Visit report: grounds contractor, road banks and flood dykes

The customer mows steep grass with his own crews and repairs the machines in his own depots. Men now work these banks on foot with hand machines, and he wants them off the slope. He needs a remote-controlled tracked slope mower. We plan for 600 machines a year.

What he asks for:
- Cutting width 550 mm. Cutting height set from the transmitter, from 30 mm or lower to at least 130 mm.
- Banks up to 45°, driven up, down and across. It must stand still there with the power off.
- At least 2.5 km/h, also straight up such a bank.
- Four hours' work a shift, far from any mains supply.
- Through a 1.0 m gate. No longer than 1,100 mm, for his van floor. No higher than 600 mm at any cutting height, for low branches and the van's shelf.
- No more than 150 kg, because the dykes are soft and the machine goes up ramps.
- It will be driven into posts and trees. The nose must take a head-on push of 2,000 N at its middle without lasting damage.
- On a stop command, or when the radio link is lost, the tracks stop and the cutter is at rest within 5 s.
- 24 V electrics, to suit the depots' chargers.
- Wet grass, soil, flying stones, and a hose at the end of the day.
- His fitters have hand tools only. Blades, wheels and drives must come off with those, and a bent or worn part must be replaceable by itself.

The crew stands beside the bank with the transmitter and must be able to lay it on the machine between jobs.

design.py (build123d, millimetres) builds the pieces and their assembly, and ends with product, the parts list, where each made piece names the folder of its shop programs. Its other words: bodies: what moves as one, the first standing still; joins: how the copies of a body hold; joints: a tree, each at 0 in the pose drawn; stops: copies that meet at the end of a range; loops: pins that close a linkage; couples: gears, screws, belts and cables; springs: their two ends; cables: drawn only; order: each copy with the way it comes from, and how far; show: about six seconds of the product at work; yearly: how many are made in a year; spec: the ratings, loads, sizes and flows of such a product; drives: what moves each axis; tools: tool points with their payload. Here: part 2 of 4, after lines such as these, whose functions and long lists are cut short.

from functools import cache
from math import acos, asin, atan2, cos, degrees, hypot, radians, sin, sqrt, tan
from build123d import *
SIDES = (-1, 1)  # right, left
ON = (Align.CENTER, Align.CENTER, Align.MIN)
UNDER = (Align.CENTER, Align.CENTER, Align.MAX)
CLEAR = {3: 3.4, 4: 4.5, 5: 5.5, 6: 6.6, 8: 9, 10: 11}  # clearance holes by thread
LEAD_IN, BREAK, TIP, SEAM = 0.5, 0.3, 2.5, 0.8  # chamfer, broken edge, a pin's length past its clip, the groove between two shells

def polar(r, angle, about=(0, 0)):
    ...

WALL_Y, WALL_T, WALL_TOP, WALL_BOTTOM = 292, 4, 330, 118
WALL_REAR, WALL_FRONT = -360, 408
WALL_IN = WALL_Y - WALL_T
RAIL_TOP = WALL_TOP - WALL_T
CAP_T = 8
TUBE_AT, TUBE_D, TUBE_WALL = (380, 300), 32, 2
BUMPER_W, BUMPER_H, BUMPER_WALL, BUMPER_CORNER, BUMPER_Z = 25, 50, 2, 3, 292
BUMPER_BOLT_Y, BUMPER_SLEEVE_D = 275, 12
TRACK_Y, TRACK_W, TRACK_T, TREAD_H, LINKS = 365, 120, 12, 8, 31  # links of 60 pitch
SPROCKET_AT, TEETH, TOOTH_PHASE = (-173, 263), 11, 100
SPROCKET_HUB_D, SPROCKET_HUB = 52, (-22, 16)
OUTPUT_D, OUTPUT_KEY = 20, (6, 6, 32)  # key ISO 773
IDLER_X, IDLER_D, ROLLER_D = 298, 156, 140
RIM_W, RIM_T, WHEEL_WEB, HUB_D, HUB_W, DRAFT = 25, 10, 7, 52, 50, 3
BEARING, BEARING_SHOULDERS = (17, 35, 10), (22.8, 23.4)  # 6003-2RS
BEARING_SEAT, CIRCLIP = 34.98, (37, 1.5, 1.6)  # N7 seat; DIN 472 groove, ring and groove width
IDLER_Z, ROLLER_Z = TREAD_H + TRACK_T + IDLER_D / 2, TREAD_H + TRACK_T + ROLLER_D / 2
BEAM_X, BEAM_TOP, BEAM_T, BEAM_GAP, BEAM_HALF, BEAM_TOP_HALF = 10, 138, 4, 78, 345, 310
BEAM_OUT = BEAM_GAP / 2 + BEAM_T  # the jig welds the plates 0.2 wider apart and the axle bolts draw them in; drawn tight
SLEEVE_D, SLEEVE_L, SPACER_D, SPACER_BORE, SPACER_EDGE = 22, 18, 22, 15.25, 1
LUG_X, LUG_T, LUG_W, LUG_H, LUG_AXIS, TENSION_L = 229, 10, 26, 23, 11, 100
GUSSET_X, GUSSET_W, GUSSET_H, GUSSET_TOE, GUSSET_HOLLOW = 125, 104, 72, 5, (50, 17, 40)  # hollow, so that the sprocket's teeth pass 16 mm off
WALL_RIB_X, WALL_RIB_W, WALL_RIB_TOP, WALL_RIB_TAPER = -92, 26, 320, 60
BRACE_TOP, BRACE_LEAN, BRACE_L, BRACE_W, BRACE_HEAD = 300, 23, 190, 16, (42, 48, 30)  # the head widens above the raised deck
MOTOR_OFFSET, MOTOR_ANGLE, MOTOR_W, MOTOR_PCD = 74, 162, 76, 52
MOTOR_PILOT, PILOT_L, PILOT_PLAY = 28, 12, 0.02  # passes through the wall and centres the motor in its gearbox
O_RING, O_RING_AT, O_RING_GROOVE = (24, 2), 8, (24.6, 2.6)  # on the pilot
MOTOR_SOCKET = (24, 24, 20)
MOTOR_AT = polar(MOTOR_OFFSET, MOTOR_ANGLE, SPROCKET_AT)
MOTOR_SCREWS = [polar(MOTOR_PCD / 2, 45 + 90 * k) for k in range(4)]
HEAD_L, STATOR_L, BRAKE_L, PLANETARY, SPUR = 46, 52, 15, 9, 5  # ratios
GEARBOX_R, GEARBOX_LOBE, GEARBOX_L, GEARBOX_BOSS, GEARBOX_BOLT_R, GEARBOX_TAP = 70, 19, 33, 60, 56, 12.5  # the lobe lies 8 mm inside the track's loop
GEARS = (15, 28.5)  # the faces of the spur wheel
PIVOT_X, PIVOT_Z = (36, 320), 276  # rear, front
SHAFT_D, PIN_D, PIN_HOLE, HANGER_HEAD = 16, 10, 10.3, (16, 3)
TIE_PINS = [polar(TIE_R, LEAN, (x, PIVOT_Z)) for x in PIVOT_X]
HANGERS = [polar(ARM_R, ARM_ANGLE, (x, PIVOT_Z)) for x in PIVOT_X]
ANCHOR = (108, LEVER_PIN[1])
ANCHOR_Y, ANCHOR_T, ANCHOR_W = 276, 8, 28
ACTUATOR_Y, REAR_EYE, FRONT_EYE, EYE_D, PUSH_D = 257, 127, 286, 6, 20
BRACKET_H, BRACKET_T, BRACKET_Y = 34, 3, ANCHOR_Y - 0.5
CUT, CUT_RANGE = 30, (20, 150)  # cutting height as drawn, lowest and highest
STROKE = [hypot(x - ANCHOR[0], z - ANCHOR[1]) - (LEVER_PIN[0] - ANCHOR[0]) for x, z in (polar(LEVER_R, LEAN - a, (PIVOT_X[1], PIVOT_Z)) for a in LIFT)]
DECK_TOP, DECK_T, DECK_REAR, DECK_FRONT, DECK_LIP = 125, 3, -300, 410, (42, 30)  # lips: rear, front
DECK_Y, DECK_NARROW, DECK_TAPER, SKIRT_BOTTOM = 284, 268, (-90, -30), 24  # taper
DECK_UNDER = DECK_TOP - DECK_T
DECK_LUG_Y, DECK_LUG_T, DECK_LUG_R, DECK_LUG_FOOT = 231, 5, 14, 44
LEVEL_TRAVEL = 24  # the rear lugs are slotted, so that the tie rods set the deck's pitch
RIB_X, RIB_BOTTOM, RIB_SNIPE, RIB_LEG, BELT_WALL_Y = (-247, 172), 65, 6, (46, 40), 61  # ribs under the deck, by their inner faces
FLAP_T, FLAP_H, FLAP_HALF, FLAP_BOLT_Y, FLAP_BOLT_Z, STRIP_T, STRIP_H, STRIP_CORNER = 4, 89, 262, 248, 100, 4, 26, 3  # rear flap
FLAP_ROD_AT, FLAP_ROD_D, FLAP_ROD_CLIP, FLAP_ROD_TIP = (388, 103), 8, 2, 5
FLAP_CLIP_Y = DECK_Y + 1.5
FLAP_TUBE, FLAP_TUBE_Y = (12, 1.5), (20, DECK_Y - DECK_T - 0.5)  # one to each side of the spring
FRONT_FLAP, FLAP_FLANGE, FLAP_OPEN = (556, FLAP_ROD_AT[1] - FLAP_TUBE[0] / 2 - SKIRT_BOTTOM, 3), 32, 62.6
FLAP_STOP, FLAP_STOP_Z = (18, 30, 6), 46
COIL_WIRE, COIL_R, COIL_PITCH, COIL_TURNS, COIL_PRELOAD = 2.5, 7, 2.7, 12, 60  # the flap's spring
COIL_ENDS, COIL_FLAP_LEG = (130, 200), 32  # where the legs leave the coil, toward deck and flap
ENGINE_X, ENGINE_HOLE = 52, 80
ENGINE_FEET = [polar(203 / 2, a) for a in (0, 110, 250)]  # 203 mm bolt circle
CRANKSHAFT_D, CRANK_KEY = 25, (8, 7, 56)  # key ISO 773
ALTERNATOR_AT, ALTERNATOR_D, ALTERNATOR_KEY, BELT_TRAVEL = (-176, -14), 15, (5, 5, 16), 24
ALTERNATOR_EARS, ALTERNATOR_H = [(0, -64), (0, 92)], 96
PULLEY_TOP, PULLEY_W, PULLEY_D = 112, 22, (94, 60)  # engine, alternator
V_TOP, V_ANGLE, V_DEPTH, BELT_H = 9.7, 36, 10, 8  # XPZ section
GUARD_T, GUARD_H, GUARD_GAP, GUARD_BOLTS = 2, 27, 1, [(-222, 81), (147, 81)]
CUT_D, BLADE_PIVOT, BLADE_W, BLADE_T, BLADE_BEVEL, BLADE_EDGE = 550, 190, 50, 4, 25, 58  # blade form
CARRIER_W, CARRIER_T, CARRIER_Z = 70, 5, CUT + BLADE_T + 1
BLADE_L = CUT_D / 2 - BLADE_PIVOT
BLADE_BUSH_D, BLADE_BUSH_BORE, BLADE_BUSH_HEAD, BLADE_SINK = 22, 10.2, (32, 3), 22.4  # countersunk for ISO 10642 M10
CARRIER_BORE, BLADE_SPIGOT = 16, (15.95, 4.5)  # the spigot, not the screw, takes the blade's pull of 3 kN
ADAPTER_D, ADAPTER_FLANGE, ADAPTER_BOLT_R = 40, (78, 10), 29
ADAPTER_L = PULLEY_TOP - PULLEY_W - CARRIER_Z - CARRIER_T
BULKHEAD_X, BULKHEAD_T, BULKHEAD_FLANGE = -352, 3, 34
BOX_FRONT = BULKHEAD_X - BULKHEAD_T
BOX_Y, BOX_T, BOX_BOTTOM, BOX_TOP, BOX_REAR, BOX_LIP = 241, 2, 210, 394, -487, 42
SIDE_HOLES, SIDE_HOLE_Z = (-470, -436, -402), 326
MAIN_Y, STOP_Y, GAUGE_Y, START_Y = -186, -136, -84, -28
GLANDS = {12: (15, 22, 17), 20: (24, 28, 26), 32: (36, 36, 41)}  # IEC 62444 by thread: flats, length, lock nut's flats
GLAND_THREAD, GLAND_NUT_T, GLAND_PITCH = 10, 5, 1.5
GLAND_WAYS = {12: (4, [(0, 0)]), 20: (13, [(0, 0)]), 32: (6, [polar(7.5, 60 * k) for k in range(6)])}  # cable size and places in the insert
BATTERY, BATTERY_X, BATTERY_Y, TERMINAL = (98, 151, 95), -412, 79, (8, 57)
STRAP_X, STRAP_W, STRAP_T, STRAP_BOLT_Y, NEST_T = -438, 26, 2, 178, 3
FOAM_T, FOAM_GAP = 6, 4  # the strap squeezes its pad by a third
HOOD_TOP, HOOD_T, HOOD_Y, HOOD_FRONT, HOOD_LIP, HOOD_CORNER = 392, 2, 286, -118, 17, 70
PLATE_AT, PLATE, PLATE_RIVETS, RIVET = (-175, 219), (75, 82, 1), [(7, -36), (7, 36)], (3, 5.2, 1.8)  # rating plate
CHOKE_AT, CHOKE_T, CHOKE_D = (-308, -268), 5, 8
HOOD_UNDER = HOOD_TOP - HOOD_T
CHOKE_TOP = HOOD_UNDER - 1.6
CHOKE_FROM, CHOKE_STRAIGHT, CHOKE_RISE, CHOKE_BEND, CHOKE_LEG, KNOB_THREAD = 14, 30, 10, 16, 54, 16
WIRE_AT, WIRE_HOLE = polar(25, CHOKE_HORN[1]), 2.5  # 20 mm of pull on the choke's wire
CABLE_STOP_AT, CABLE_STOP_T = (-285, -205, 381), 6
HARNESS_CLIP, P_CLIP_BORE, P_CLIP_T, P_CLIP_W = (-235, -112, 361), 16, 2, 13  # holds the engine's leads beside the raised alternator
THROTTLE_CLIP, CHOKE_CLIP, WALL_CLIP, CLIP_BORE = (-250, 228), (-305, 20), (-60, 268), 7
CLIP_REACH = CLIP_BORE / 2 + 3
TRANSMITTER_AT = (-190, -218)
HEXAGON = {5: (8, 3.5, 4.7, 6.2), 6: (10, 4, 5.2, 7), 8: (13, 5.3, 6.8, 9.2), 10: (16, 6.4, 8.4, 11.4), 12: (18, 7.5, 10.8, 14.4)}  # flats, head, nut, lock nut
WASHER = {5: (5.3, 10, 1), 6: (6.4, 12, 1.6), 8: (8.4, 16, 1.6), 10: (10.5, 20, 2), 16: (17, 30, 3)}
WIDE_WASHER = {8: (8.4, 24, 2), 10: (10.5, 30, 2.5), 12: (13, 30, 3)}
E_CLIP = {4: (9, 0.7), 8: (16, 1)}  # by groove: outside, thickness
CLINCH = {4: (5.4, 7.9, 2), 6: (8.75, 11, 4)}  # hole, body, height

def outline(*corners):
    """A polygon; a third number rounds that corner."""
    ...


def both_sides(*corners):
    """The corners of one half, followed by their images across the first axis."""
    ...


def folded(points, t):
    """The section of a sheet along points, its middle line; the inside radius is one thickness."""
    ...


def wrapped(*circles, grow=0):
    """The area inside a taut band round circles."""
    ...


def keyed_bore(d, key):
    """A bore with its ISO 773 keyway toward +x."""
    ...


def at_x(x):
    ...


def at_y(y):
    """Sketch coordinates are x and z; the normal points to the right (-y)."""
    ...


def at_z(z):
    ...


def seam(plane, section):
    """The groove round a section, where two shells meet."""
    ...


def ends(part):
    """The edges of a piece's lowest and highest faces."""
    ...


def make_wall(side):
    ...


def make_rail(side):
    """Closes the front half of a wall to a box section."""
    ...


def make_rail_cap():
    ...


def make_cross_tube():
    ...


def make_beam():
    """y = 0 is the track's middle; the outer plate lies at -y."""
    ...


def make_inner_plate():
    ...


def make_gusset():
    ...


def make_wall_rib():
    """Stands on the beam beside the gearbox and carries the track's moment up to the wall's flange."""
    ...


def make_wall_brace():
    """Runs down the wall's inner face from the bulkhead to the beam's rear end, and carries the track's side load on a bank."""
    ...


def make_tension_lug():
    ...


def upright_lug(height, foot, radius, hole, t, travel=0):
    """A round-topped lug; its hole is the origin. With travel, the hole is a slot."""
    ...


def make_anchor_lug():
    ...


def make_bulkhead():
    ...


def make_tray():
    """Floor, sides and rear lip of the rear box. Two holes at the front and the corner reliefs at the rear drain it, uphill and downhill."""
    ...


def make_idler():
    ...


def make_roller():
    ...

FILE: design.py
def make_skirt(side):
    h, rear, front = DECK_T / 2, DECK_REAR + DECK_T, DECK_FRONT - DECK_T
    line = [(rear, DECK_NARROW), (DECK_TAPER[0], DECK_NARROW), (DECK_TAPER[1], DECK_Y), (front, DECK_Y)]
    shape = outline((rear, DECK_UNDER, 4), (rear, DECK_TOP - DECK_LIP[0]), (rear + 12, SKIRT_BOTTOM, 15), (front - 12, SKIRT_BOTTOM, 8), (front, DECK_TOP - DECK_LIP[1]), (front, DECK_UNDER, 4))
    with BuildPart() as skirt:
        extrude(folded([(x, side * (y - h)) for x, y in line], DECK_T), DECK_TOP, dir=(0, 0, 1))
        extrude(Plane.XZ * shape, DECK_Y + 1, both=True, mode=Mode.INTERSECT)
        with Locations(at_y(0)):
            with Locations(FLAP_ROD_AT):
                Hole((FLAP_ROD_D + 0.5) / 2)
    return skirt.part


def cross_rib(half):
    """Stands under the deck from skirt to skirt; its upper corners clear their welds."""
    corners = [(half, RIB_BOTTOM), (half, DECK_UNDER - RIB_SNIPE), (half - RIB_SNIPE, DECK_UNDER)]
    with BuildPart() as rib:
        extrude(outline(*corners, *[(-y, z) for y, z in reversed(corners)]), DECK_T)
    return rib.part


def make_front_rib():
    return cross_rib(DECK_Y - DECK_T)


def make_rear_rib():
    return cross_rib(DECK_NARROW - DECK_T)


def make_belt_wall():
    """Runs from rib to rib between the feet of engine and alternator, and walls the belt in."""
    with BuildPart() as wall:
        with BuildSketch():
            add(outline((RIB_X[0], RIB_BOTTOM), (RIB_X[1], RIB_BOTTOM), (RIB_X[1], DECK_UNDER), (RIB_X[0], DECK_UNDER)))
            with Locations(*GUARD_BOLTS):
                Circle(7 / 2, mode=Mode.SUBTRACT)
        extrude(amount=DECK_T)
    return wall.part


def make_side_rib():
    """Braces the skirt where the blades pass nearest; its leg ends 12 mm above them."""
    inner, outer = BELT_WALL_Y + DECK_T, DECK_Y - DECK_T
    leg = [(outer - RIB_LEG[1], RIB_BOTTOM, 20), (outer - RIB_SNIPE, RIB_LEG[0]), (outer, RIB_LEG[0])]
    with BuildPart() as rib:
        extrude(outline((inner, RIB_BOTTOM), *leg, (outer, DECK_UNDER - RIB_SNIPE), (outer - RIB_SNIPE, DECK_UNDER), (inner + RIB_SNIPE, DECK_UNDER), (inner, DECK_UNDER - RIB_SNIPE)), DECK_T / 2, both=True)
    return rib.part


def make_flap_stop():
    """Welded inside each skirt behind the front flap, so that a foot can't push it in."""
    w, h, t = FLAP_STOP
    with BuildPart() as stop:
        extrude(outline(*both_sides((0, h / 2), (w, h / 2, 4))), t / 2, both=True)
    return stop.part


def make_flap_rod():
    with BuildPart() as rod:
        Cylinder(FLAP_ROD_D / 2, 2 * (FLAP_CLIP_Y + FLAP_ROD_TIP))
        with Locations(*[Location((0, 0, s * FLAP_CLIP_Y), (0, 90, 0)) for s in SIDES]):
            Hole((FLAP_ROD_CLIP + 0.5) / 2)
    return rod.part


def make_flap_tube():
    d, wall = FLAP_TUBE
    with BuildPart() as tube:
        Cylinder(d / 2, FLAP_TUBE_Y[1] - FLAP_TUBE_Y[0], align=ON)
        Hole(d / 2 - wall)
    return tube.part


COIL_ANGLE = 360 * COIL_TURNS + COIL_ENDS[1] - COIL_ENDS[0]
COIL_L, COIL_TILT = COIL_PITCH * COIL_ANGLE / 360, radians(COIL_ENDS[1] - 180)
COIL_RISE = radians(COIL_ENDS[0] - 90)
COIL_DECK_LEG = (DECK_UNDER - FLAP_ROD_AT[1] - (COIL_R + COIL_WIRE / 2) * cos(COIL_RISE)) / sin(COIL_RISE)
COIL_SEAT = (COIL_R + COIL_WIRE / 2 + FRONT_FLAP[2] / 2 * cos(COIL_TILT)) / sin(COIL_TILT)  # below the rod, where the leg bears on the flap


def make_front_flap():
    """Stitch-welded to its tubes along the x axis. It hangs as low as the skirts, and opens only outward; the spring's leg reaches through its slot.
    The lower edge is folded back, and carries a push to the two stops."""
    w, h, t = FRONT_FLAP
    notch, slot = 2 * COIL_R - (FLAP_ROD_D + FLAP_TUBE[0]) / 2, COIL_SEAT - FLAP_TUBE[0] / 2
    with BuildPart() as flap:
        extrude(Plane.YZ * folded([(0, 0), (t / 2 - h, 0), (t / 2 - h, t / 2 - FLAP_FLANGE)], t), w / 2, both=True)
        fillet(flap.edges().filter_by(Axis.Y).group_by(Axis.Z)[0], 3)
        with BuildSketch():
            Rectangle(2 * FLAP_TUBE_Y[0], 2 * notch)
            with Locations((-COIL_L / 2, 0)):
                Rectangle(3 * COIL_WIRE, 2 * slot)
        extrude(amount=t / 2, both=True, mode=Mode.SUBTRACT)
    return flap.part


def coil_tips():
    """The tips of the flap spring's legs: under the deck, and ahead of the flap."""
    return (Vector(*polar(COIL_DECK_LEG, COIL_ENDS[0] - 90, polar(COIL_R, COIL_ENDS[0])), -COIL_L / 2),
            Vector(*polar(COIL_FLAP_LEG, COIL_ENDS[1] + 90, polar(COIL_R, COIL_ENDS[1])), COIL_L / 2))


def make_flap_spring():
    """A torsion spring on the rod. Its preload of 0.7 N m is a third more than the flap's weight asks on a 45 degree bank."""
    with BuildPart() as spring:
        with Locations((0, 0, -COIL_WIRE / 2 - COIL_L / 2)):
            Cylinder(COIL_R + COIL_WIRE / 2, COIL_L + COIL_WIRE, align=ON)  # the coils
        Hole(COIL_R - COIL_WIRE / 2)
        for tip, angle in zip(coil_tips(), COIL_ENDS):
            root = Vector(*polar(COIL_R, angle), tip.Z)
            with Locations(Plane(root, z_dir=tip - root)):
                Cylinder(COIL_WIRE / 2, (tip - root).length, align=ON)
    return spring.part


def deck_lug(travel):
    return upright_lug(HANGERS[0][1] - DECK_TOP, DECK_LUG_FOOT, DECK_LUG_R, PIN_HOLE, DECK_LUG_T, travel)


def make_deck_lug():
    return deck_lug(0)


def make_rear_deck_lug():
    return deck_lug(LEVEL_TRAVEL)


def bolted_strip(height, t):
    """Hangs from the two flap bolts, which lie on the x axis."""
    with BuildPart() as piece:
        with BuildSketch():
            with Locations((0, STRIP_H / 2)):
                RectangleRounded(2 * FLAP_HALF, height, STRIP_CORNER, align=(Align.CENTER, Align.MAX))
            with Locations(*[(s * FLAP_BOLT_Y, 0) for s in SIDES]):
                Circle(CLEAR[6] / 2, mode=Mode.SUBTRACT)
        extrude(amount=t)
    return piece.part


def make_rear_flap():
    return bolted_strip(FLAP_H, FLAP_T)


def make_flap_strip():
    return bolted_strip(STRIP_H, STRIP_T)


def make_guard():
    """The floor of the belt's box: a shallow pan between the belt walls, from rib to rib."""
    y, z, top = BELT_WALL_Y - GUARD_T / 2, RIB_BOTTOM + GUARD_T / 2, RIB_BOTTOM + GUARD_H
    with BuildPart() as guard:
        extrude(at_x(RIB_X[0] + GUARD_GAP) * folded([(-y, top), (-y, z), (y, z), (y, top)], GUARD_T), RIB_X[1] - RIB_X[0] - 2 * GUARD_GAP, dir=(1, 0, 0))
        with Locations(at_y(0)):
            with Locations(*GUARD_BOLTS):
                Hole(CLINCH[6][0] / 2)
        with Locations((ENGINE_X, 0)):
            Hole(ADAPTER_D / 2 + 2, DECK_TOP)
    return guard.part


def v_width(depth):
    return V_TOP - 2 * depth * tan(radians(V_ANGLE / 2))


def pulley(d, bore, key):
    groove = outline(*both_sides((d / 2, V_TOP / 2), (d / 2 - V_DEPTH, v_width(V_DEPTH) / 2)))
    with BuildPart() as piece:
        Cylinder(d / 2, PULLEY_W)
        Hole(bore / 2)
        chamfer(ends(piece), LEAD_IN)
        revolve(Plane.XZ * groove, Axis.Z, mode=Mode.SUBTRACT)
        extrude(keyed_bore(bore, key), PULLEY_W, both=True, mode=Mode.SUBTRACT)
    return piece.part


def make_engine_pulley():
    return pulley(PULLEY_D[0], CRANKSHAFT_D, CRANK_KEY)


def make_alternator_pulley():
    return pulley(PULLEY_D[1], ALTERNATOR_D, ALTERNATOR_KEY)


def make_belt():  # bought
    wheels = ((0, 0, PULLEY_D[0] / 2), (ALTERNATOR_AT[0] - ENGINE_X, ALTERNATOR_AT[1], PULLEY_D[1] / 2))
    path = wrapped(*wheels).wire()
    start = Plane(path @ 0, x_dir=(path % 0).cross(Vector(0, 0, 1)), z_dir=path % 0)
    with BuildPart() as belt:
        sweep(start * outline(*both_sides((0, V_TOP / 2), (-BELT_H, v_width(BELT_H) / 2))), path)
    return belt.part


def make_adapter():
    """Drives the carrier, which lies under z = 0, by two M8 bolts."""
    with BuildPart() as adapter:
        Cylinder(ADAPTER_FLANGE[0] / 2, ADAPTER_FLANGE[1], align=ON)
        Cylinder(ADAPTER_D / 2, ADAPTER_L, align=ON)
        Hole(CRANKSHAFT_D / 2)
        chamfer(ends(adapter), LEAD_IN)
        extrude(keyed_bore(CRANKSHAFT_D, CRANK_KEY), 2 * ADAPTER_L, both=True, mode=Mode.SUBTRACT)
        with Locations((0, ADAPTER_BOLT_R), (0, -ADAPTER_BOLT_R)):
            Hole(8 / 2)
    return adapter.part


def make_carrier():
    with BuildPart() as carrier:
        with BuildSketch():
            add(wrapped((-BLADE_PIVOT, 0, BLADE_W / 2), (0, 0, CARRIER_W / 2)))
            add(wrapped((BLADE_PIVOT, 0, BLADE_W / 2), (0, 0, CARRIER_W / 2)))
            Circle(CRANKSHAFT_D / 2 + 0.15, mode=Mode.SUBTRACT)
            with Locations(*[(s * ADAPTER_BOLT_R, 0) for s in SIDES]):
                Circle(8.4 / 2, mode=Mode.SUBTRACT)
            with Locations(*[(s * BLADE_PIVOT, 0) for s in SIDES]):
                Circle(CARRIER_BORE / 2, mode=Mode.SUBTRACT)
        extrude(amount=CARRIER_T)
    return carrier.part


def blade_blank():
    """Its tip is an arc about the pivot, so that it keeps inside the cutting circle however it swings."""
    with BuildPart() as blank:
        with BuildSketch():
            Circle(BLADE_W / 2)
            Rectangle(CUT_D, BLADE_W, align=(Align.MIN, Align.CENTER))
            Circle(BLADE_L, mode=Mode.INTERSECT)
            Circle(BLADE_BUSH_D / 2 + 0.15, mode=Mode.SUBTRACT)
        extrude(amount=BLADE_T)
    return blank.part


def make_blade():
    """Swings about the origin; both long edges are ground."""
    w, run = BLADE_W / 2, BLADE_T / tan(radians(BLADE_BEVEL))
    with BuildPart() as blade:
        add(blade_blank())
        for s in SIDES:
            bevel = outline((s * w, 0), (s * w, BLADE_T), (s * (w - run), BLADE_T))
            extrude(at_x(BLADE_L) * bevel, BLADE_EDGE, dir=(-1, 0, 0), mode=Mode.SUBTRACT)
    return blade.part


def make_blade_bush():
    """Its screw lies flush in the head, 3 mm above the skirts' edge."""
    shoulder = CARRIER_Z - CUT
    with BuildPart() as bush:
        Cylinder(BLADE_BUSH_HEAD[0] / 2, BLADE_BUSH_HEAD[1], align=ON)
        Cylinder(BLADE_BUSH_D / 2, shoulder, align=UNDER)
        Cylinder(BLADE_SPIGOT[0] / 2, shoulder + BLADE_SPIGOT[1], align=UNDER)
        chamfer(ends(bush), LEAD_IN)
        with Locations((0, 0, BLADE_BUSH_HEAD[1])):
            CounterSinkHole(BLADE_BUSH_BORE / 2, BLADE_SINK / 2, counter_sink_angle=90)
    return bush.part


# ======== Bought: engine. The origin is the crankshaft, on the mounting face.

CYLINDER_Z, SHROUD_Z, SHROUD_KNEE, SHROUD_FALL, STARTER_AT = 72, (128, 212), 98, 9, (26, -112)
SHROUD_PLAN = [(-100, 100, 55), (78, 100, 150), (230, 72, 24)]
OIL_FILLER = Plane((-38, -138, 172), z_dir=(0, -0.4, 1))
FILTER_AT, FUEL_CAP_AT = Location((150, 131, 0), -10.5), (-104, 97)
RECOIL_R, RECOIL_EAR, SHROUD_SEAM = 94, (8, 8), 150
SHROUD_SKEW = degrees(atan2(SHROUD_PLAN[1][1] - SHROUD_PLAN[2][1], SHROUD_PLAN[2][0] - SHROUD_PLAN[1][0]))
SHROUD_SCREW = (*polar(112, -SHROUD_SKEW, SHROUD_PLAN[1][:2]), 163)
FLYWHEEL_R, SOLENOID_AT, SOLENOID, BRAKE_SHOE = 78, (0, 102), (15, 46), (30, 5, 38)


def make_engine_block():
    with BuildPart() as block:
        Cylinder(84, 30, align=ON)
        Cylinder(76, SHROUD_Z[0], align=ON)
        with Locations((0, 0, 30)):
            Cylinder(90, 9, align=ON)
            with PolarLocations(78, 12, 15):
                Box(14, 5, 70, align=ON)
        for x, y in ENGINE_FEET:
            extrude(wrapped((x, y, 13), (0.7 * x, 0.7 * y, 20)), 20, dir=(0, 0, 1))
        with BuildSketch(at_x(60)):  # barrel, head and rocker cover
            with Locations((0, CYLINDER_Z)):
                RectangleRounded(76, 76, 18)
        extrude(amount=172)
        fillet(block.edges().group_by(Axis.X)[-1], 8)
        with BuildSketch(*[at_x(92 + 9 * k) for k in range(6)], *[at_x(186 + 9 * k) for k in range(3)]):  # cooling fins
            with Locations((0, CYLINDER_Z)):
                RectangleRounded(98, 98, 14)
        extrude(amount=3)
        with Locations(Location((165, -56, CYLINDER_Z), (-90, 0, 0))):  # exhaust and inlet ports
            Cylinder(15, 156, align=ON)
        with Locations((165, 76, 34)):  # carburettor
            Cylinder(20, 66, align=ON)
        with Locations(OIL_FILLER.offset(-118)):
            Cylinder(13, 28, align=UNDER)
        with Locations((0, 0, 16)):
            Cylinder(66, 96, align=ON, mode=Mode.SUBTRACT)
        Hole(30.2 / 2, 200)
        with Locations(*ENGINE_FEET):
            Cylinder(8 / 2, 20, align=ON, mode=Mode.SUBTRACT)
    return block.part


CRANK_END = CARRIER_Z + 1 - DECK_TOP  # it pilots the carrier
CRANK_KEY_Z = PULLEY_TOP - 3 - CRANK_KEY[2] / 2


def make_crankshaft():
    """With crank webs, flywheel and fan."""
    shoulder = PULLEY_TOP - DECK_TOP
    with BuildPart() as shaft:
        with Locations((0, 0, shoulder)):
            Cylinder(30 / 2, 205 - shoulder, align=ON)
            Cylinder(CRANKSHAFT_D / 2 - 0.01, shoulder - CRANK_END, align=UNDER)
        chamfer(shaft.edges().group_by(Axis.Z)[0], 1)
        with Locations((0, 0, 17), (0, 0, 93)):
            Cylinder(52, 18, align=ON)
        with Locations((0, 0, 134)):
            Cylinder(FLYWHEEL_R, 36, align=ON)
        with Locations((0, 0, 170)):
            with PolarLocations(58, 14):
                Box(40, 3, 26, align=ON)
        with Locations((0, 0, CRANK_END)):
            Cylinder(10 / 2, 36, align=ON, mode=Mode.SUBTRACT)
        with Locations(key_seat(CRANKSHAFT_D, CRANK_KEY, CRANK_KEY_Z - DECK_TOP)):
            add(make_key(*CRANK_KEY), mode=Mode.SUBTRACT)
    return shaft.part


def make_shroud():
    low, top = SHROUD_Z
    nose = (260, top - (260 - SHROUD_KNEE) * tan(radians(SHROUD_FALL)))
    bonnet = Plane((SHROUD_KNEE, 0, top), x_dir=(cos(radians(SHROUD_FALL)), 0, -sin(radians(SHROUD_FALL))), z_dir=(sin(radians(SHROUD_FALL)), 0, cos(radians(SHROUD_FALL))))
    with BuildPart() as shroud:
        extrude(at_z(low) * outline(*both_sides(*SHROUD_PLAN)), top - low + 5, dir=(0, 0, 1))
        extrude(Plane.XZ * outline((-120, low), (260, low), nose, (SHROUD_KNEE, top, 100), (-120, top)), 120, both=True, mode=Mode.INTERSECT)
        fillet(shroud.edges().filter_by(lambda e: e.bounding_box().min.Z > 180 and e.bounding_box().size.Y < 190), 11)
        extrude(bonnet.offset(-3) * outline(*both_sides((6, 62), (114, 50, 10))), 6, dir=bonnet.z_dir, taper=25)
        for tip, half in ((52, 48), (84, 34)):  # pressed chevrons
            extrude(bonnet.offset(2) * outline((tip, 0), (tip - 44, half), (tip - 14, 0), (tip - 44, -half)), 3.5, dir=bonnet.z_dir)
        with Locations(*[Location((72 + 13 * k, s * (84 - 1.5 * k), top), (0, 0, s * -55)) for k in range(3) for s in SIDES]):  # louvres
            Box(24, 6, 14, mode=Mode.SUBTRACT)
        with Locations(*[Location((143, s * 71, top - 7), (0, 0, s * -55)) for s in SIDES]):  # slots for the bonnet's catches
            Box(9, 3, 8, mode=Mode.SUBTRACT)
        add(seam(at_z(SHROUD_SEAM), outline(*both_sides(*SHROUD_PLAN))), mode=Mode.SUBTRACT)
        with Locations((*STARTER_AT, low)):  # blister over the starter's pinion
            Cylinder(28, 24, align=ON)
            with Locations((0, 0, 24)):
                Sphere(27.9)
        Box(600, 600, low, align=ON, mode=Mode.SUBTRACT)
        with Locations((0, 0, low + 3)):
            Cylinder(86, 76, align=ON, mode=Mode.SUBTRACT)
        extrude(at_z(low) * outline(*both_sides((70, 60), (220, 60, 16))), 52, dir=(0, 0, 1), mode=Mode.SUBTRACT)
        Hole(66, 300)
        with Locations((0, FLYWHEEL_R, low)):  # for the brake's shoe
            Box(BRAKE_SHOE[0] + 2, BRAKE_SHOE[1] + 3, BRAKE_SHOE[2] + 2, align=(Align.CENTER, Align.MIN, Align.MIN), mode=Mode.SUBTRACT)
    return shroud.part


def make_recoil():
    """The recoil starter's grille; z = 0 is the top of the shroud."""
    base, top, high, wall = RECOIL_R, 77, 44, 3
    with BuildSketch() as sector:
        with GridLocations(1, 9, 1, 6):
            Rectangle(2 * top, 5)
        Circle(top - 9, mode=Mode.INTERSECT)
        Circle(36, mode=Mode.SUBTRACT)
        add(outline((5, 0), polar(top + 20, 30, (5, 0)), polar(top + 20, -30, (5, 0))), mode=Mode.INTERSECT)
    with BuildSketch() as slots:
        with PolarLocations(0, 6, 30):
            add(sector.sketch)
    with BuildPart() as recoil:
        Cone(base, top, high, align=ON)
        fillet(recoil.edges().group_by(Axis.Z)[-1], 5)
        Cylinder(base + 4, 4, align=ON)
        Cone(base - wall, top - wall + 1, high - wall, align=ON, mode=Mode.SUBTRACT)
        with PolarLocations(base + 1, 6):
            Cylinder(*RECOIL_EAR, align=ON)
        with PolarLocations(base + 1, 3, 60):  # spare ears
            Cylinder(3.5, high, align=ON, mode=Mode.SUBTRACT)
        with Locations((0, 0, high)):
            Cylinder(31, 1.5, align=ON)
        extrude(at_z(high) * slots.sketch, wall + 1, dir=(0, 0, -1), mode=Mode.SUBTRACT)
        with Locations(*[Location((0, 0, 12 + 10 * row), 30 + 60 * k + 9 * column) for k in (0, 1, 2, 4, 5) for column in range(-2, 3) for row in range(3)]):
            with Locations((base - 8, 0, 0)):
                Box(22, 10, 7, mode=Mode.SUBTRACT)
        with Locations((-56, -68, 24)):  # rope guide
            Box(24, 20, 22)
        with Locations((0, 0, RECOIL_EAR[1])):
            with PolarLocations(base + 1, 6):
                Cylinder(RECOIL_EAR[0] - 0.5, 12, align=ON, mode=Mode.SUBTRACT)
    return recoil.part


def flanged_head(flats):
    with BuildPart() as head:
        Cylinder(0.7 * flats, 1, align=ON)
        add(hexagon(flats, 0.6 * flats))
    return head.part


def make_recoil_nut():
    with BuildPart() as nut:
        add(flanged_head(10))
        Cylinder(3, 8, align=ON)
    return nut.part


def make_shroud_screw():
    return flanged_head(7)


def make_starter_handle():
    with BuildPart() as handle:
        with BuildSketch():
            add(outline((0, 6), (-26, 8, 10), (-30, 44, 4), (-47, 44, 8), (-47, -62, 8), (-30, -62, 4), (-26, -8, 10), (0, -6)))
        extrude(amount=9, both=True)
        fillet(ends(handle).filter_by(lambda e: e.center().X < -1), 3.5)
    return handle.part


def make_tank():
    plan = outline((-142, 128, 40), (-72, 128, 14), (-72, 96, 6), (-103, 66, 30), (-103, -66, 30), (-68, -100, 6), (-68, -138, 14), (-142, -138, 40))
    with BuildPart() as tank:
        extrude(at_z(92) * plan, 118, dir=(0, 0, 1))
        fillet(ends(tank), 5.5)
        add(seam(at_z(SHROUD_SEAM), plan), mode=Mode.SUBTRACT)
        with Locations((*FUEL_CAP_AT, 205)):
            Cylinder(22, 13, align=ON)
        with Locations((-104, -98, 210)):  # the starter handle lies over this dish
            Box(30, 56, 8, mode=Mode.SUBTRACT)
        with Locations((-101.5, 0, 150)):  # mounting pad
            Box(3.01, 60, 30)
    return tank.part


def fluted_cap(d, high, flutes, flute_d):
    with BuildPart() as cap:
        with BuildSketch():
            Circle(d / 2)
            with PolarLocations(d / 2 + flute_d / 4, flutes):
                Circle(flute_d / 2, mode=Mode.SUBTRACT)
        extrude(amount=high - 2)
        Cylinder(d / 2 - flute_d / 4 - 1.5, high, align=ON)
        fillet(cap.edges().group_by(Axis.Z)[-1], 1.5)
    return cap.part


def make_fuel_cap():
    with BuildPart() as cap:
        add(fluted_cap(58, 20, 10, 12))
        with Locations((0, 0, 19)):
            add(ring(36, 40, 1), mode=Mode.SUBTRACT)
            add(ring(12, 16, 1), mode=Mode.SUBTRACT)
    return cap.part


def make_oil_filler():
    with BuildPart() as filler:
        with Locations(OIL_FILLER):
            add(fluted_cap(40, 14, 14, 5))
            Cylinder(12, 118, align=UNDER)
    return filler.part


def make_air_filter():
    with BuildPart() as housing:
        with BuildSketch(Plane(FILTER_AT).offset(138)):
            RectangleRounded(152, 78, 32)
        extrude(amount=68, taper=2)
        fillet(housing.edges().group_by(Axis.Z)[-1], 17)
        with BuildSketch(Plane(FILTER_AT).offset(132)):
            RectangleRounded(157, 83, 34)
        extrude(amount=8)
        with Locations((165, 121, 50)):  # elbow down to the carburettor
            Box(60, 42, 82, align=ON)
        with Locations((145, 123, 206)):
            add(fluted_cap(38, 18, 6, 12))
    return housing.part


def make_muffler():
    with BuildPart() as muffler:
        with Locations((158, -104, 78)):
            Box(124, 96, 98)
        fillet(muffler.edges(), 13)
        with Locations(at_x(220)):
            with Locations((-112, 62)):
                Hole(13, 20)
    return muffler.part


def make_starter():
    """Electric starter with its terminal stud; z = 0 is its top."""
    with BuildPart() as starter:
        Cylinder(20, 82, align=UNDER)
        fillet(starter.edges().group_by(Axis.Z)[0], 5)
        with Locations(Location((0, 0, -40), (90, 0, 0))):
            Cylinder(3, 30, align=ON)
    return starter.part


def make_engine_brake():
    """z = 0 is the shroud's floor."""
    shoe_y = FLYWHEEL_R + 1
    with BuildPart() as brake:
        with Locations(SOLENOID_AT):
            Cylinder(*SOLENOID, align=UNDER)
        fillet(brake.edges().group_by(Axis.Z)[0], 3)
        with Locations((0, shoe_y, 0)):
            Box(*BRAKE_SHOE, align=(Align.CENTER, Align.MIN, Align.MIN))
            Box(BRAKE_SHOE[0], SOLENOID_AT[1] - shoe_y, 4, align=(Align.CENTER, Align.MIN, Align.MAX))
    return brake.part


def make_alternator():
    with BuildPart() as alternator:
        with Locations((0, 0, 12)):
            Cylinder(58, ALTERNATOR_H - 12, align=ON)
        fillet(ends(alternator), 6)
        for ear in ALTERNATOR_EARS:
            extrude(wrapped((*ear, 12), (0, 0, 45)), 14, dir=(0, 0, 1))
        with Locations((0, 0, 26), (0, 0, 80)):  # cooling slots
            with PolarLocations(57, 16, 11):
                Box(8, 12, 14, mode=Mode.SUBTRACT)
        with Locations((0, 0, 40)):
            with PolarLocations(59, 4, 45):
                Cylinder(5, 30, align=ON)
        with Locations((0, 0, 20)):
            Cylinder(41, 66, align=ON, mode=Mode.SUBTRACT)
        Hole(20.2 / 2, 100)
        with Locations(*ALTERNATOR_EARS):
            Hole(8 / 2, 20)
    return alternator.part


def make_alternator_cover():
    """Over rectifier and regulator, with the output stud."""
    with BuildPart() as cover:
        Cylinder(57, 32, align=ON)
        fillet(cover.edges().group_by(Axis.Z)[-1], 7)
        Cylinder(58.5, 3, align=ON)
        with PolarLocations(59, 8, 20):
            Cylinder(5, 32, align=ON, mode=Mode.SUBTRACT)
        with Locations(Location((-10, -50, 14), (90, 0, 0))):
            Cylinder(7, 18, align=ON)
    return cover.part


def make_alternator_screw():
    return flanged_head(6)


def make_alternator_rotor():
    shoulder = PULLEY_TOP - DECK_TOP
    with BuildPart() as rotor:
        with Locations((0, 0, shoulder)):
            Cylinder(10, 95 - shoulder, align=ON)
            Cylinder(ALTERNATOR_D / 2 - 0.01, PULLEY_W - 1, align=UNDER)
            Cylinder(12 / 2, PULLEY_W + 20, align=UNDER)
        with Locations((0, 0, 20.5)):
            Cylinder(40.5, 65, align=ON)
        with Locations(key_seat(ALTERNATOR_D, ALTERNATOR_KEY, shoulder - PULLEY_W / 2)):
            add(make_key(*ALTERNATOR_KEY), mode=Mode.SUBTRACT)
    return rotor.part


# ======== Bought: track gearmotor. z points outboard; z = 0 is the face that lies on the wall.

def motor_block(start, length):
    with BuildPart() as block:
        with Locations((0, 0, start)):
            Box(MOTOR_W, MOTOR_W, length, align=UNDER)
        chamfer(block.edges().filter_by(Axis.Z), 7)
    return block.part


def make_gear_head():
    with BuildPart() as head:
        add(motor_block(0, HEAD_L))
        Cylinder((MOTOR_PILOT - PILOT_PLAY) / 2, PILOT_L, align=ON)
        chamfer(head.edges().group_by(Axis.Z)[-1], 1)
        with Locations((0, 0, O_RING_AT)):
            Cylinder(MOTOR_PILOT, O_RING_GROOVE[1], mode=Mode.SUBTRACT)
            Cylinder(O_RING_GROOVE[0] / 2, O_RING_GROOVE[1])
        with Locations((0, 0, -16)):
            Cylinder(29, HEAD_L - 16, align=UNDER, mode=Mode.SUBTRACT)
        Hole(15.1 / 2)
        with Locations(*MOTOR_SCREWS):
            Hole(5 / 2, 12)
    return head.part


def make_stator():
    with BuildPart() as stator:
        add(motor_block(-HEAD_L, STATOR_L))
        with Locations((0, 0, -HEAD_L - 5)):
            Cylinder(20, STATOR_L - 5, align=UNDER, mode=Mode.SUBTRACT)
        Hole(10.1 / 2)
        with Locations((-MOTOR_W / 2, 0, -HEAD_L - STATOR_L / 2)):  # keyed socket for phases, Hall sensors and brake
            Box(*MOTOR_SOCKET, align=(Align.MAX, Align.CENTER, Align.CENTER))
    return stator.part


def make_brake():
    with BuildPart() as brake:
        add(motor_block(-HEAD_L - STATOR_L, BRAKE_L))
        chamfer(brake.edges().group_by(Axis.Z)[0], 2)
        with Locations((0, 0, -HEAD_L - STATOR_L)):
            Hole(10.1 / 2, BRAKE_L - 3)
        with Locations(at_x(-MOTOR_W / 2)):  # latching hand release, so that the mower can be pushed without power
            with Locations((0, -HEAD_L - STATOR_L - BRAKE_L / 2 + 1)):
                Box(30, 8, 3, align=UNDER)
                Cylinder(3, 24, align=UNDER)
                with Locations((0, 0, -24)):
                    Sphere(7)
    return brake.part


def make_rotor():
    """With the sun gear on its shaft."""
    with BuildPart() as rotor:
        with Locations((0, 0, -26)):
            Cylinder(5, HEAD_L + STATOR_L - 16, align=UNDER)
        with Locations((0, 0, -HEAD_L - 5.5)):
            Cylinder(19.5, STATOR_L - 6, align=UNDER)
    return rotor.part


def flatted(d):
    """A shaft's section with one flat."""
    with BuildSketch() as section:
        Circle(d / 2)
        with Locations((d / 2 - 1.5, 0)):
            Rectangle(d, d, align=(Align.MIN, Align.CENTER), mode=Mode.SUBTRACT)
    return section.sketch


def make_planet_carrier():
    with BuildPart() as carrier:
        with Locations((0, 0, -16.5)):
            Cylinder(26, 9, align=UNDER)
            Cylinder(7.5, 17 + PILOT_L, align=ON)
        with Locations((0, 0, -25.5)):
            with PolarLocations(16.8, 3):
                Cylinder(11.5, 16, align=UNDER)
        extrude(flatted(12), WALL_T + GEARS[1] - 1)
    return carrier.part


def make_gearbox():
    """+x points to the motor, whose pilot sets the gears' centres."""
    lobe, seat = (MOTOR_OFFSET, 0), PILOT_L - WALL_T + 1
    with BuildPart() as case:
        extrude(wrapped((0, 0, GEARBOX_R), (*lobe, GEARBOX_LOBE)), GEARBOX_L, dir=(0, 0, 1))
        fillet(case.edges().group_by(Axis.Z)[-1], 4)
        Cylinder(27, GEARBOX_L + 16, align=ON)
        Cylinder(GEARBOX_BOSS / 2, 14, align=UNDER)
        chamfer(case.edges().group_by(Axis.Z)[0], 2)
        with Locations((0, 0, -14)):
            Cylinder(22, 3, align=ON, mode=Mode.SUBTRACT)
        with Locations((0, 0, GEARS[0] - 0.5)):
            Cylinder(63, GEARS[1] - GEARS[0] + 1, align=ON, mode=Mode.SUBTRACT)
        with Locations((0, 0, -8)):
            Cylinder(25.1 / 2, 70, align=ON, mode=Mode.SUBTRACT)
        with Locations(lobe):
            add(ring(MOTOR_PCD - 10, MOTOR_PCD + 10, 5.5), mode=Mode.SUBTRACT)  # over the motor's screws
            Cone(MOTOR_PILOT / 2 + LEAD_IN, MOTOR_PILOT / 2, 3 * LEAD_IN, align=ON, mode=Mode.SUBTRACT)
            Cylinder(MOTOR_PILOT / 2, seat, align=ON, mode=Mode.SUBTRACT)
            Cylinder(12.5, GEARS[1] + 0.5, align=ON, mode=Mode.SUBTRACT)
        with PolarLocations(GEARBOX_BOLT_R, 5, 60, 300):
            Cylinder(8 / 2, GEARBOX_TAP, align=ON, mode=Mode.SUBTRACT)
    return case.part


def make_pinion():
    with BuildPart() as pinion:
        with Locations((0, 0, GEARS[1])):
            Cylinder(12, GEARS[1] - PILOT_L + WALL_T - 1, align=UNDER)
        extrude(flatted(12), 40, mode=Mode.SUBTRACT)
    return pinion.part

OUTPUT_SEAT = [TRACK_Y - WALL_Y + z for z in SPROCKET_HUB]
OUTPUT_END = OUTPUT_SEAT[1] + 19


def make_output():
    """The gearbox's output shaft with its wheel."""
    with BuildPart() as shaft:
        with Locations((0, 0, -7.5)):
            Cylinder(25 / 2, OUTPUT_SEAT[0] + 7.5, align=ON)
        with Locations((0, 0, GEARS[0])):
            Cylinder(61.5, GEARS[1] - GEARS[0], align=ON)
        Cylinder(OUTPUT_D / 2 - 0.01, OUTPUT_SEAT[1] - 1, align=ON)
        Cylinder(12 / 2, OUTPUT_END, align=ON)
        chamfer(shaft.edges().group_by(Axis.Z)[-1], 1)
        with Locations(key_seat(OUTPUT_D, OUTPUT_KEY, sum(OUTPUT_SEAT) / 2)):
            add(make_key(*OUTPUT_KEY), mode=Mode.SUBTRACT)
    return shaft.part


# ======== Bought: lift actuator. The origin is the rear eye; the motor lies at +y.

ACTUATOR_TUBE, ACTUATOR_MOTOR = (38, 140), 38


def make_actuator():
    start, end = ACTUATOR_TUBE
    case, tube = outline(*both_sides((-20, 20, 7), (ACTUATOR_MOTOR + 20, 20, 18))), outline(*both_sides((-18, 16, 7), (18, 16, 7)))
    with BuildPart() as actuator:
        extrude(wrapped((0, 0, 9), (14, 0, 9)), BRACKET_H / 2 - BRACKET_T - 0.2, both=True)
        Hole((EYE_D + 0.1) / 2)
        extrude(at_x(14) * case, start - 14, dir=(1, 0, 0))
        with Locations(at_x(14)):  # the gear case's screws
            with Locations(*[(y, s * z) for y, z in ((-14, 14), (ACTUATOR_MOTOR + 6, 13)) for s in SIDES]):
                add(ring(5, 6.5, 2), mode=Mode.SUBTRACT)
        with BuildSketch(at_x(start)):  # extruded tube with its three switch channels
            add(tube)
            with Locations((0, 16), (0, -16), (-18, 0)):
                Rectangle(2.5, 2.5, mode=Mode.SUBTRACT)
        extrude(amount=end - start - 6)
        extrude(at_x(end - 6) * tube, 6, dir=(1, 0, 0))  # end cap
        for x, section in ((23, case), (end - 6, tube)):
            add(seam(at_x(x), section), mode=Mode.SUBTRACT)
        with Locations(at_x(start)):
            Box(20, 35, 16, align=ON)  # over the limit switches' leads
            with Locations((ACTUATOR_MOTOR, 0)):
                Cylinder(18.5, 80, align=ON)
                Cylinder(6, 83, align=ON)
                with Locations((0, 0, 74)):
                    add(ring(37 - 2 * SEAM, 37, SEAM), mode=Mode.SUBTRACT)
                with Locations((0, 0, 79)):
                    add(ring(22, 28, 1), mode=Mode.SUBTRACT)
            Cylinder(PUSH_D / 2 + 0.05, end - start, align=ON, mode=Mode.SUBTRACT)
    return actuator.part


def make_push_tube():
    start, eye = ACTUATOR_TUBE[0] - STROKE[0], FRONT_EYE - REAR_EYE
    with BuildPart() as tube:
        with Locations(at_x(start)):
            Cylinder(PUSH_D / 2, eye + 9 - start, align=ON)
        with Locations((eye, 0)):
            Hole((EYE_D + 0.1) / 2)
    return tube.part


# ======== Bought: controls and electrics

def make_star_knob():
    with BuildPart() as knob:
        Cylinder(8, 8, align=ON)
        with Locations((0, 0, 8)):
            add(fluted_cap(38, 12, 7, 11))
        Cylinder(6 / 2, 12, align=UNDER)
    return knob.part


def make_lever_knob():
    with BuildPart() as knob:
        Cone(8, 13, 52, align=ON)
        fillet(knob.edges().group_by(Axis.Z)[-1], 4)
        Cylinder(CHOKE_D / 2, KNOB_THREAD, align=ON, mode=Mode.SUBTRACT)
    return knob.part


THROTTLE_SCREW, THROTTLE_LEAN, THROTTLE_SWING = (SIDE_HOLES[2] - SIDE_HOLES[0]) / 2, -60, 45


def make_throttle():
    """z points away from the box's side, and y down."""
    with BuildPart() as housing:
        with BuildSketch():
            SlotCenterToCenter(2 * THROTTLE_SCREW, 18)
            Circle(25)
        extrude(amount=16)
        Cylinder(4, 23, align=ON)
        with Locations(polar(20, THROTTLE_LEAN + 41.5), polar(20, THROTTLE_LEAN - THROTTLE_SWING - 41.5)):  # end stops
            Cylinder(2.5, 21, align=ON)
        with Locations((0, 0, 21)):
            Cylinder(8, 3, align=ON)
        with Locations(*[(s * THROTTLE_SCREW, 0) for s in SIDES]):
            Hole(5 / 2, 20)
    return housing.part


def make_throttle_lever():
    tip = polar(78, THROTTLE_LEAN)
    with BuildPart() as lever:
        extrude(at_z(16) * wrapped((0, 0, 12), (*tip, 5)), 5, dir=(0, 0, 1))
        with Locations((*tip, 2)):
            Cylinder(7, 44, align=ON)
        fillet(ends(lever), 4)
        Hole(4.05)
    return lever.part


def make_bezel():
    """Chrome collar and M22 barrel of a panel switch."""
    with BuildPart() as bezel:
        Cylinder(14.5, 12, align=ON)
        chamfer(bezel.edges().group_by(Axis.Z)[-1], 1.5)
        Cylinder(11, 14, align=UNDER)
    return bezel.part


def make_stop_cap():
    with BuildPart() as cap:
        revolve(Plane.XZ * outline((0, 0), (10, 0), (10, 7), (20, 11), (20, 18, 3), (0, 21)), Axis.Z)
    return cap.part


def make_main_knob():
    with BuildPart() as knob:
        Cylinder(12, 4, align=ON)
        Box(9, 28, 20, align=ON)
        fillet(knob.edges().group_by(Axis.Z)[-1], 2)
    return knob.part


def make_start_cap():
    with BuildPart() as cap:
        Cylinder(11, 3, align=ON)
        fillet(cap.edges().group_by(Axis.Z)[-1], 1.5)
    return cap.part


def make_contact_block():
    with BuildPart() as block:
        Cylinder(15, 14, align=UNDER)
        with Locations((0, 0, -14)):
            Box(30, 28, 22, align=UNDER)
        Hole(11, 13)
    return block.part


def make_gauge():
    with BuildPart() as gauge:
        Cylinder(22, 3, align=ON)
        chamfer(gauge.edges().group_by(Axis.Z)[-1], 1.5)
        Cylinder(19, 22, align=UNDER)
    return gauge.part


def make_battery():
    with BuildPart() as battery:
        Box(*BATTERY, align=ON)
        fillet(battery.edges().filter_by(Axis.Z), 3)
        with Locations(*[(TERMINAL[0], s * TERMINAL[1], BATTERY[2]) for s in SIDES]):
            Box(8, 6, 6, align=ON)
    return battery.part


def eared_box(size, screw, fins=0):
    """A boxed unit with two ears for M4 screws."""
    with BuildPart() as unit:
        Box(*size, align=ON)
        fillet(unit.edges().filter_by(Axis.Z), 3)
        with BuildSketch():
            RectangleRounded(min(size[0], 30), 2 * screw + 11, 4)
        extrude(amount=3)
        with Locations((0, screw), (0, -screw)):
            Hole(CLEAR[4] / 2)
        if fins:
            with Locations((0, 0, size[2])):
                with GridLocations(8, 1, fins, 1):
                    Box(4, size[1], 6, align=UNDER, mode=Mode.SUBTRACT)
    return unit.part


def make_gland(size):
    """Its thread points to -z; the cap squeezes the insert on the cables."""
    (flats, length, _), (d, ways) = GLANDS[size], GLAND_WAYS[size]
    with BuildPart() as gland:
        Cylinder(size / 2, GLAND_THREAD, align=UNDER)
        Cylinder(0.45 * flats, length, align=ON)
        fillet(gland.edges().group_by(Axis.Z)[-1], 0.12 * flats)
        add(hexagon(flats, 4))
        with Locations((0, 0, 7)):
            add(hexagon(flats, length / 2))
        with Locations(*ways):
            Hole(d / 2)
    return gland.part


def make_gland_nut(size):
    with BuildPart() as nut:
        add(hexagon(GLANDS[size][2], GLAND_NUT_T))
        Hole(size / 2)
    return nut.part


def make_cable_clip():
    """Sticks on by z = 0; the cable runs along x."""
    with BuildPart() as clip:
        Box(16, 16, 2, align=ON)
        with Locations(Location((0, 0, CLIP_REACH), (0, 90, 0))):
            Cylinder(CLIP_BORE / 2 + 2, 5)
            Hole(CLIP_BORE / 2)
    return clip.part


def make_harness_clip():
    """A rubber-lined P-clip about its cables, which run along z; its tab rises along +y, on the -x side."""
    r, rise = P_CLIP_BORE / 2 + P_CLIP_T, CABLE_STOP_AT[2] - HARNESS_CLIP[2]
    with BuildPart() as clip:
        with BuildSketch():
            Circle(r)
            add(outline((-r, 0), (P_CLIP_T - r, 0), (P_CLIP_T - r, rise + 6), (-r, rise + 6)))
            Circle(P_CLIP_BORE / 2 - 0.01, mode=Mode.SUBTRACT)
        extrude(amount=P_CLIP_W / 2, both=True)
        with Locations(Location((-r, rise, 0), (0, 90, 0))):
            Hole(CLEAR[6] / 2)
    return clip.part


def make_adjuster():
    """The sheath of a Bowden cable stands on its head."""
    with BuildPart() as adjuster:
        add(hexagon(8, 8))
        Cylinder(6 / 2, 25, align=UNDER)
        Hole(WIRE_HOLE / 2)
    return adjuster.part


def make_foam_pad():
    with BuildPart() as pad:
        Box(STRAP_W - 1, 2 * BATTERY_Y + BATTERY[1] - 10, FOAM_T, align=UNDER)
    return pad.part


GIMBALS, TRANSMITTER_H = [(18, -47), (18, 47)], 42


def make_transmitter():
    """Lies on its back, aerial forward."""
    top, plan = TRANSMITTER_H, outline(*both_sides((-84, 62, 16), (-50, 78, 40), (58, 80, 18), (76, 56, 20)))
    with BuildPart() as case:
        extrude(plan, top, dir=(0, 0, 1))
        fillet(ends(case), 9)
        add(seam(at_z(top / 2), plan), mode=Mode.SUBTRACT)
        with BuildSketch(at_x(70)):
            with Locations((0, 23)):
                RectangleRounded(70, 26, 9)
        extrude(amount=18, taper=8)
        with BuildSketch(at_x(88)):  # the aerial's window
            with Locations((0, 24)):
                SlotOverall(46, 10)
        extrude(amount=-1.5, mode=Mode.SUBTRACT)
        with Locations(*[(x, y, top) for x, y in GIMBALS]):
            Cone(31, 29.5, 6, align=UNDER)
            Cone(24, 28, 6, align=UNDER, mode=Mode.SUBTRACT)
        with Locations(*[(-17, y, top) for _, y in GIMBALS], (-14, 0, top)):  # trims and power switch
            Box(4, 13, 2.5, align=ON)
        with Locations((-46, 0, top)):
            Box(30, 62, 2, align=UNDER, mode=Mode.SUBTRACT)
        with Locations((-46, 43, top), (-46, -43, top)):
            with GridLocations(9.5, 1, 3, 1):
                Box(7, 11, 1.5, align=ON)
        with Locations((20, 0, top)):
            Box(28, 26, 1.5, align=ON)
        with Locations(at_y(-80)):
            with Locations((-36, 18)):
                Hole(4, 8)
    return case.part


def make_gimbal():
    with BuildPart() as gimbal:
        revolve(Plane.XZ * outline((0, 0), (23.5, 0), (23.5, 2), (12, 6, 20), (2.5, 6), (2.5, 18), (4.5, 18), (4.5, 32, 1.5), (0, 32)), Axis.Z)
    return gimbal.part


def make_display():
    with BuildPart() as display:
        Box(29, 61, 1.5, align=ON)
    return display.part


def make_dial():
    return fluted_cap(12, 13, 8, 2)


def make_toggle():
    with BuildPart() as toggle:
        Cylinder(4, 3, align=ON)
        Cone(1.4, 2.2, 16, align=ON)
    return toggle.part


def make_carry_handle():
    with BuildPart() as handle:
        with BuildLine() as path:
            FilletPolyline((0, -42), (34, -42), (34, 42), (0, 42), radius=8)
        with BuildSketch(Plane.YZ):
            with Locations((-42, 0)):
                Circle(1.6)
        sweep(path=path.line)
    return handle.part


# ======== Standard parts

def ring(bore, d, t):
    with BuildPart() as piece:
        Cylinder(d / 2, t, align=ON)
        Hole(bore / 2)
    return piece.part


@cache
def hexagon(flats, high):
    with BuildPart() as piece:
        with BuildSketch():
            RegularPolygon(flats / 2, 6, major_radius=False)
        extrude(amount=high)
        revolve(Plane.XZ * outline((0, 0), (flats / 2, 0), (0.6 * flats, 0.06 * flats), (0.6 * flats, high - 0.06 * flats), (flats / 2, high), (0, high)), Axis.Z, mode=Mode.INTERSECT)
    return piece.part


def make_bolt(d, length):
    with BuildPart() as bolt:
        Cylinder(d / 2, length, align=UNDER)
        chamfer(bolt.edges().group_by(Axis.Z)[0], 0.6)
        add(hexagon(*HEXAGON[d][:2]))
    return bolt.part


def make_screw(d, length, head_d, head_h, dome, key):
    with BuildPart() as screw:
        Cylinder(head_d / 2, head_h, align=ON)
        fillet(screw.edges().group_by(Axis.Z)[-1], dome)
        Cylinder(d / 2, length, align=UNDER)
        with BuildSketch(at_z(head_h)):
            RegularPolygon(key / 2, 6, major_radius=False)
        extrude(amount=-head_h / 2, mode=Mode.SUBTRACT)
    return screw.part


def make_countersunk_screw(d, length, head_d, key):
    """z = 0 is the top of its head."""
    with BuildPart() as screw:
        Cone(d / 2, head_d / 2, (head_d - d) / 2, align=UNDER)
        Cylinder(d / 2, length, align=UNDER)
        chamfer(screw.edges().group_by(Axis.Z)[0], 1)
        with BuildSketch():
            RegularPolygon(key / 2, 6, major_radius=False)
        extrude(amount=-0.44 * d, mode=Mode.SUBTRACT)
    return screw.part


def make_rivet(grip):
    d, head, high = RIVET
    with BuildPart() as rivet:
        with BuildSketch(Plane.XZ):
            with BuildLine():
                Polyline((head / 2, 0), (d / 2, 0), (d / 2, -grip), (head / 2, -grip))
                TangentArc((0, -grip - high), (head / 2, -grip), tangent=(1, 0))
                Line((0, -grip - high), (0, high))
                TangentArc((0, high), (head / 2, 0), tangent=(1, 0))
            make_face()
        revolve(axis=Axis.Z)
    return rivet.part


def make_o_ring():
    with BuildPart() as seal:
        Torus(sum(O_RING) / 2, O_RING[1] / 2)
    return seal.part


def make_nut(d, high=None, lock=False):
    flats, _, plain, locking = HEXAGON[d]
    with BuildPart() as nut:
        add(hexagon(flats, high or plain))
        if lock:
            with Locations((0, 0, plain)):
                Cone(0.47 * flats, 0.4 * flats, locking - plain, align=ON)
        Hole(d / 2)
    return nut.part


def make_clinch_nut(d=6):
    shank, body, high = CLINCH[d]
    with BuildPart() as nut:
        Cylinder(body / 2, high, align=ON)
        Cylinder(shank / 2, 0.9, align=UNDER)
        Hole(d / 2)
    return nut.part


def make_e_clip(groove):
    d, t = E_CLIP[groove]
    with BuildPart() as clip:
        add(ring(groove, d, t))
        Box(d, 0.84 * groove, t, align=(Align.MIN, Align.CENTER, Align.MIN), mode=Mode.SUBTRACT)
    return clip.part


def make_circlip():
    with BuildPart() as clip:
        add(ring(CIRCLIP[0] - 6, *CIRCLIP[:2]))
        Box(CIRCLIP[0], 9, 5, align=(Align.MIN, Align.CENTER, Align.CENTER), mode=Mode.SUBTRACT)
    return clip.part


def make_r_clip(d, wire):
    """The straight leg bears on its hole's side; the wavy leg snaps over the pin."""
    over, leg, wrap, rise = (d + wire) / 2, 0.25, 18, 12
    with BuildPart() as clip:
        with BuildLine() as path:
            saddle = CenterArc((0, 0), over, 90 - wrap, 2 * wrap)
            JernArc(saddle @ 0, -(saddle % 0), d / 2, 3 * wrap)
            dip = JernArc(saddle @ 1, saddle % 1, d / 2, -wrap - rise)
            back = PolarLine(dip @ 1, d + 4, 180 - rise)
            bow = JernArc(back @ 1, back % 1, ((back @ 1).Y - leg) / (1 + cos(radians(rise))), 180 + rise)
            Line(bow @ 1, (d, leg))
        with BuildSketch(at_x(d)):
            with Locations((leg, 0)):
                Circle(wire / 2)
        sweep(path=path.line)
    return clip.part


def make_key(wide, high, length):
    with BuildPart() as key:
        with BuildSketch():
            SlotOverall(length, wide)
        extrude(amount=high)
    return key.part


def key_seat(d, key, z):
    """Where a key lies in a shaft along z: on its +x side."""
    return Plane((d / 2 - key[1] / 2 - 0.5, 0, z), x_dir=(0, 0, 1), z_dir=(1, 0, 0)).location


# ======== Places. Each points a piece's z axis one way.

def up(x, y, z):
    return Location((x, y, z))


def down(x, y, z):
    return Location((x, y, z), (180, 0, 0))


def along(x, y, z, way):
    return Plane((x, y, z), x_dir=(0, way, 0), z_dir=(way, 0, 0)).location


def across(x, y, z, way=-1):
    return Plane((x, y, z), x_dir=(1, 0, 0), z_dir=(0, way, 0)).location


def pair(points, y, way=1):
    """At each (x, z), on the right and then on the left, pointing outboard (1) or inboard (-1)."""
    return [across(x, s * y, z, s * way) for s in SIDES for x, z in points]


def on_bulkhead(y, z, off=0, side=-1):
    """On its face in the box, or with side 1 on the face ahead."""
    return along((BULKHEAD_X if side > 0 else BOX_FRONT) + side * off, y, z, side)


def lying(x, y, side):
    """For the actuators and their brackets, whose +y points inboard."""
    return Location((x, side * y, ANCHOR[1]), (90 + 90 * side, 0, 0))


IDLERS = [(e * IDLER_X, s * TRACK_Y, IDLER_Z) for s in SIDES for e in SIDES]
ROLLERS = [(BEAM_X, s * TRACK_Y, ROLLER_Z) for s in SIDES]
WHEELS = IDLERS + ROLLERS
PIVOTS = [(x, PIVOT_Z) for x in PIVOT_X]
DRIVES = [place * Rotation(0, 0, -(s + 1) * TOOTH_PHASE) for s, place in zip(SIDES, pair([SPROCKET_AT], WALL_Y))]
MOTORS = [place * Rotation(0, 0, 90 * s) for s, place in zip(SIDES, pair([MOTOR_AT], WALL_IN))]  # sockets upward
TENSIONERS = [(1 if x > 0 else -1, y + e * (BEAM_OUT + LUG_AXIS), e) for x, y, _ in IDLERS for e in SIDES]
ENGINE, ALTERNATOR = up(ENGINE_X, 0, DECK_TOP), up(*ALTERNATOR_AT, DECK_TOP)
BRACE = Location((BULKHEAD_X, 0, BRACE_TOP), (0, -BRACE_LEAN, 0))
BUMPER = up(WALL_FRONT + BUMPER_W / 2, 0, BUMPER_Z)
CHOKE_ROD = up(CHOKE_AT[0], CHOKE_AT[1] - CHOKE_FROM, CHOKE_TOP - CHOKE_T - CHOKE_D / 2)
THROTTLE = across(SIDE_HOLES[1], BOX_Y, SIDE_HOLE_Z, 1)
TRANSMITTER = up(*TRANSMITTER_AT, HOOD_TOP)
BLADES = [(ENGINE_X, s * BLADE_PIVOT) for s in SIDES]
FLAP_X = DECK_REAR + DECK_T  # inner face of the rear lip
HANGER_Y = DECK_LUG_Y - 0.5  # the pins float endwise between head and clip
ADJUSTER_Y = CABLE_STOP_AT[1] + CABLE_STOP_T / 2
P_CLIP_Y = HARNESS_CLIP[1] - P_CLIP_BORE / 2 - P_CLIP_T  # where its tab lies on its lug
FLAP_SPRING = across(FLAP_ROD_AT[0], 0, FLAP_ROD_AT[1])
CABLE_CLIPS = [*[down(WALL_CLIP[0], s * WALL_CLIP[1], RAIL_TOP) for s in SIDES], down(*THROTTLE_CLIP, HOOD_UNDER), down(*CHOKE_CLIP, HOOD_UNDER) * Rotation(0, 0, 90)]
SWIVEL_X, TIE_Z = TIE_PINS[0]
PULLEY_Z = PULLEY_TOP - PULLEY_W / 2
PANEL_SWITCHES = (MAIN_Y, STOP_Y, START_Y)
W8, WIDE_8 = WASHER[8][2], WIDE_WASHER[8][2]


def flanks(wheels, off):
    """To both sides of each wheel, pointing away from it."""
    return [across(x, y + e * off, z, e) for x, y, z in wheels for e in SIDES]


def axle_ends(off):
    return flanks(IDLERS, BEAM_OUT + SLEEVE_L + off) + flanks(ROLLERS, BEAM_OUT + off)


def each(places, piece):
    return [place * piece for place in places]


if __name__ == "__main__":
    washer_6, washer_8, lock_6, lock_8 = ring(*WASHER[6]), ring(*WASHER[8]), make_nut(6, lock=True), make_nut(8, lock=True)
    lock_12, wide_8, wide_12, bezel = make_nut(12, lock=True), ring(*WIDE_WASHER[8]), ring(*WIDE_WASHER[12]), make_bezel()
    assembly = Compound(children=[
        Location() * make_wall(-1),  # Right wall-1
        Location() * make_wall(1),  # Left wall-1
        Location() * make_rail(-1),  # Right rail-1
        Location() * make_rail(1),  # Left rail-1
        *each([along(WALL_FRONT - CAP_T / 2, s * BUMPER_BOLT_Y, BUMPER_Z, s) for s in SIDES], make_rail_cap()),  # Rail cap
        across(TUBE_AT[0], 0, TUBE_AT[1]) * make_cross_tube(),  # Cross tube-1
        *each([Location((BEAM_X, s * TRACK_Y, 0), 90 + 90 * s) for s in SIDES], make_beam()),  # Track beam
        *each([across(BEAM_X, s * (TRACK_Y - BEAM_OUT + BEAM_T / 2) + BEAM_T / 2, 0) for s in SIDES], make_inner_plate()),  # Inner plate
        *each([along(BEAM_X + e * GUSSET_X, s * WALL_Y, BEAM_TOP, s) for s in SIDES for e in SIDES], make_gusset()),  # Gusset
        *each([along(WALL_RIB_X, s * WALL_Y, BEAM_TOP, s) for s in SIDES], make_wall_rib()),  # Wall rib
        *each([BRACE * along(WALL_T / 2, s * WALL_IN, 0, -s) for s in SIDES], make_wall_brace()),  # Wall brace
        *each([along(BEAM_X + end * LUG_X, y, IDLER_Z, e) for end, y, e in TENSIONERS], make_tension_lug()),  # Tension lug
        *each([across(ANCHOR[0], s * (ANCHOR_Y + ANCHOR_T / 2), ANCHOR[1]) for s in SIDES], make_anchor_lug()),  # Anchor lug
        Location() * make_bulkhead(),  # Bulkhead-1
        Location() * make_tray(),  # Box tray-1

        *each([across(*at) for at in IDLERS], make_idler()),  # Idler
        *each([across(*at) for at in ROLLERS], make_roller()),  # Roller
        *each(flanks(WHEELS, HUB_W / 2 - BEARING[2] - CIRCLIP[1]), make_circlip()),  # Circlip
        *each(flanks(WHEELS, HUB_W / 2 - BEARING[2]), ring(BEARING_SHOULDERS[1], *BEARING[1:])),  # Bearing outer ring
        *each(flanks(WHEELS, HUB_W / 2 - BEARING[2]), ring(BEARING[0], BEARING_SHOULDERS[0], BEARING[2])),  # Bearing inner ring
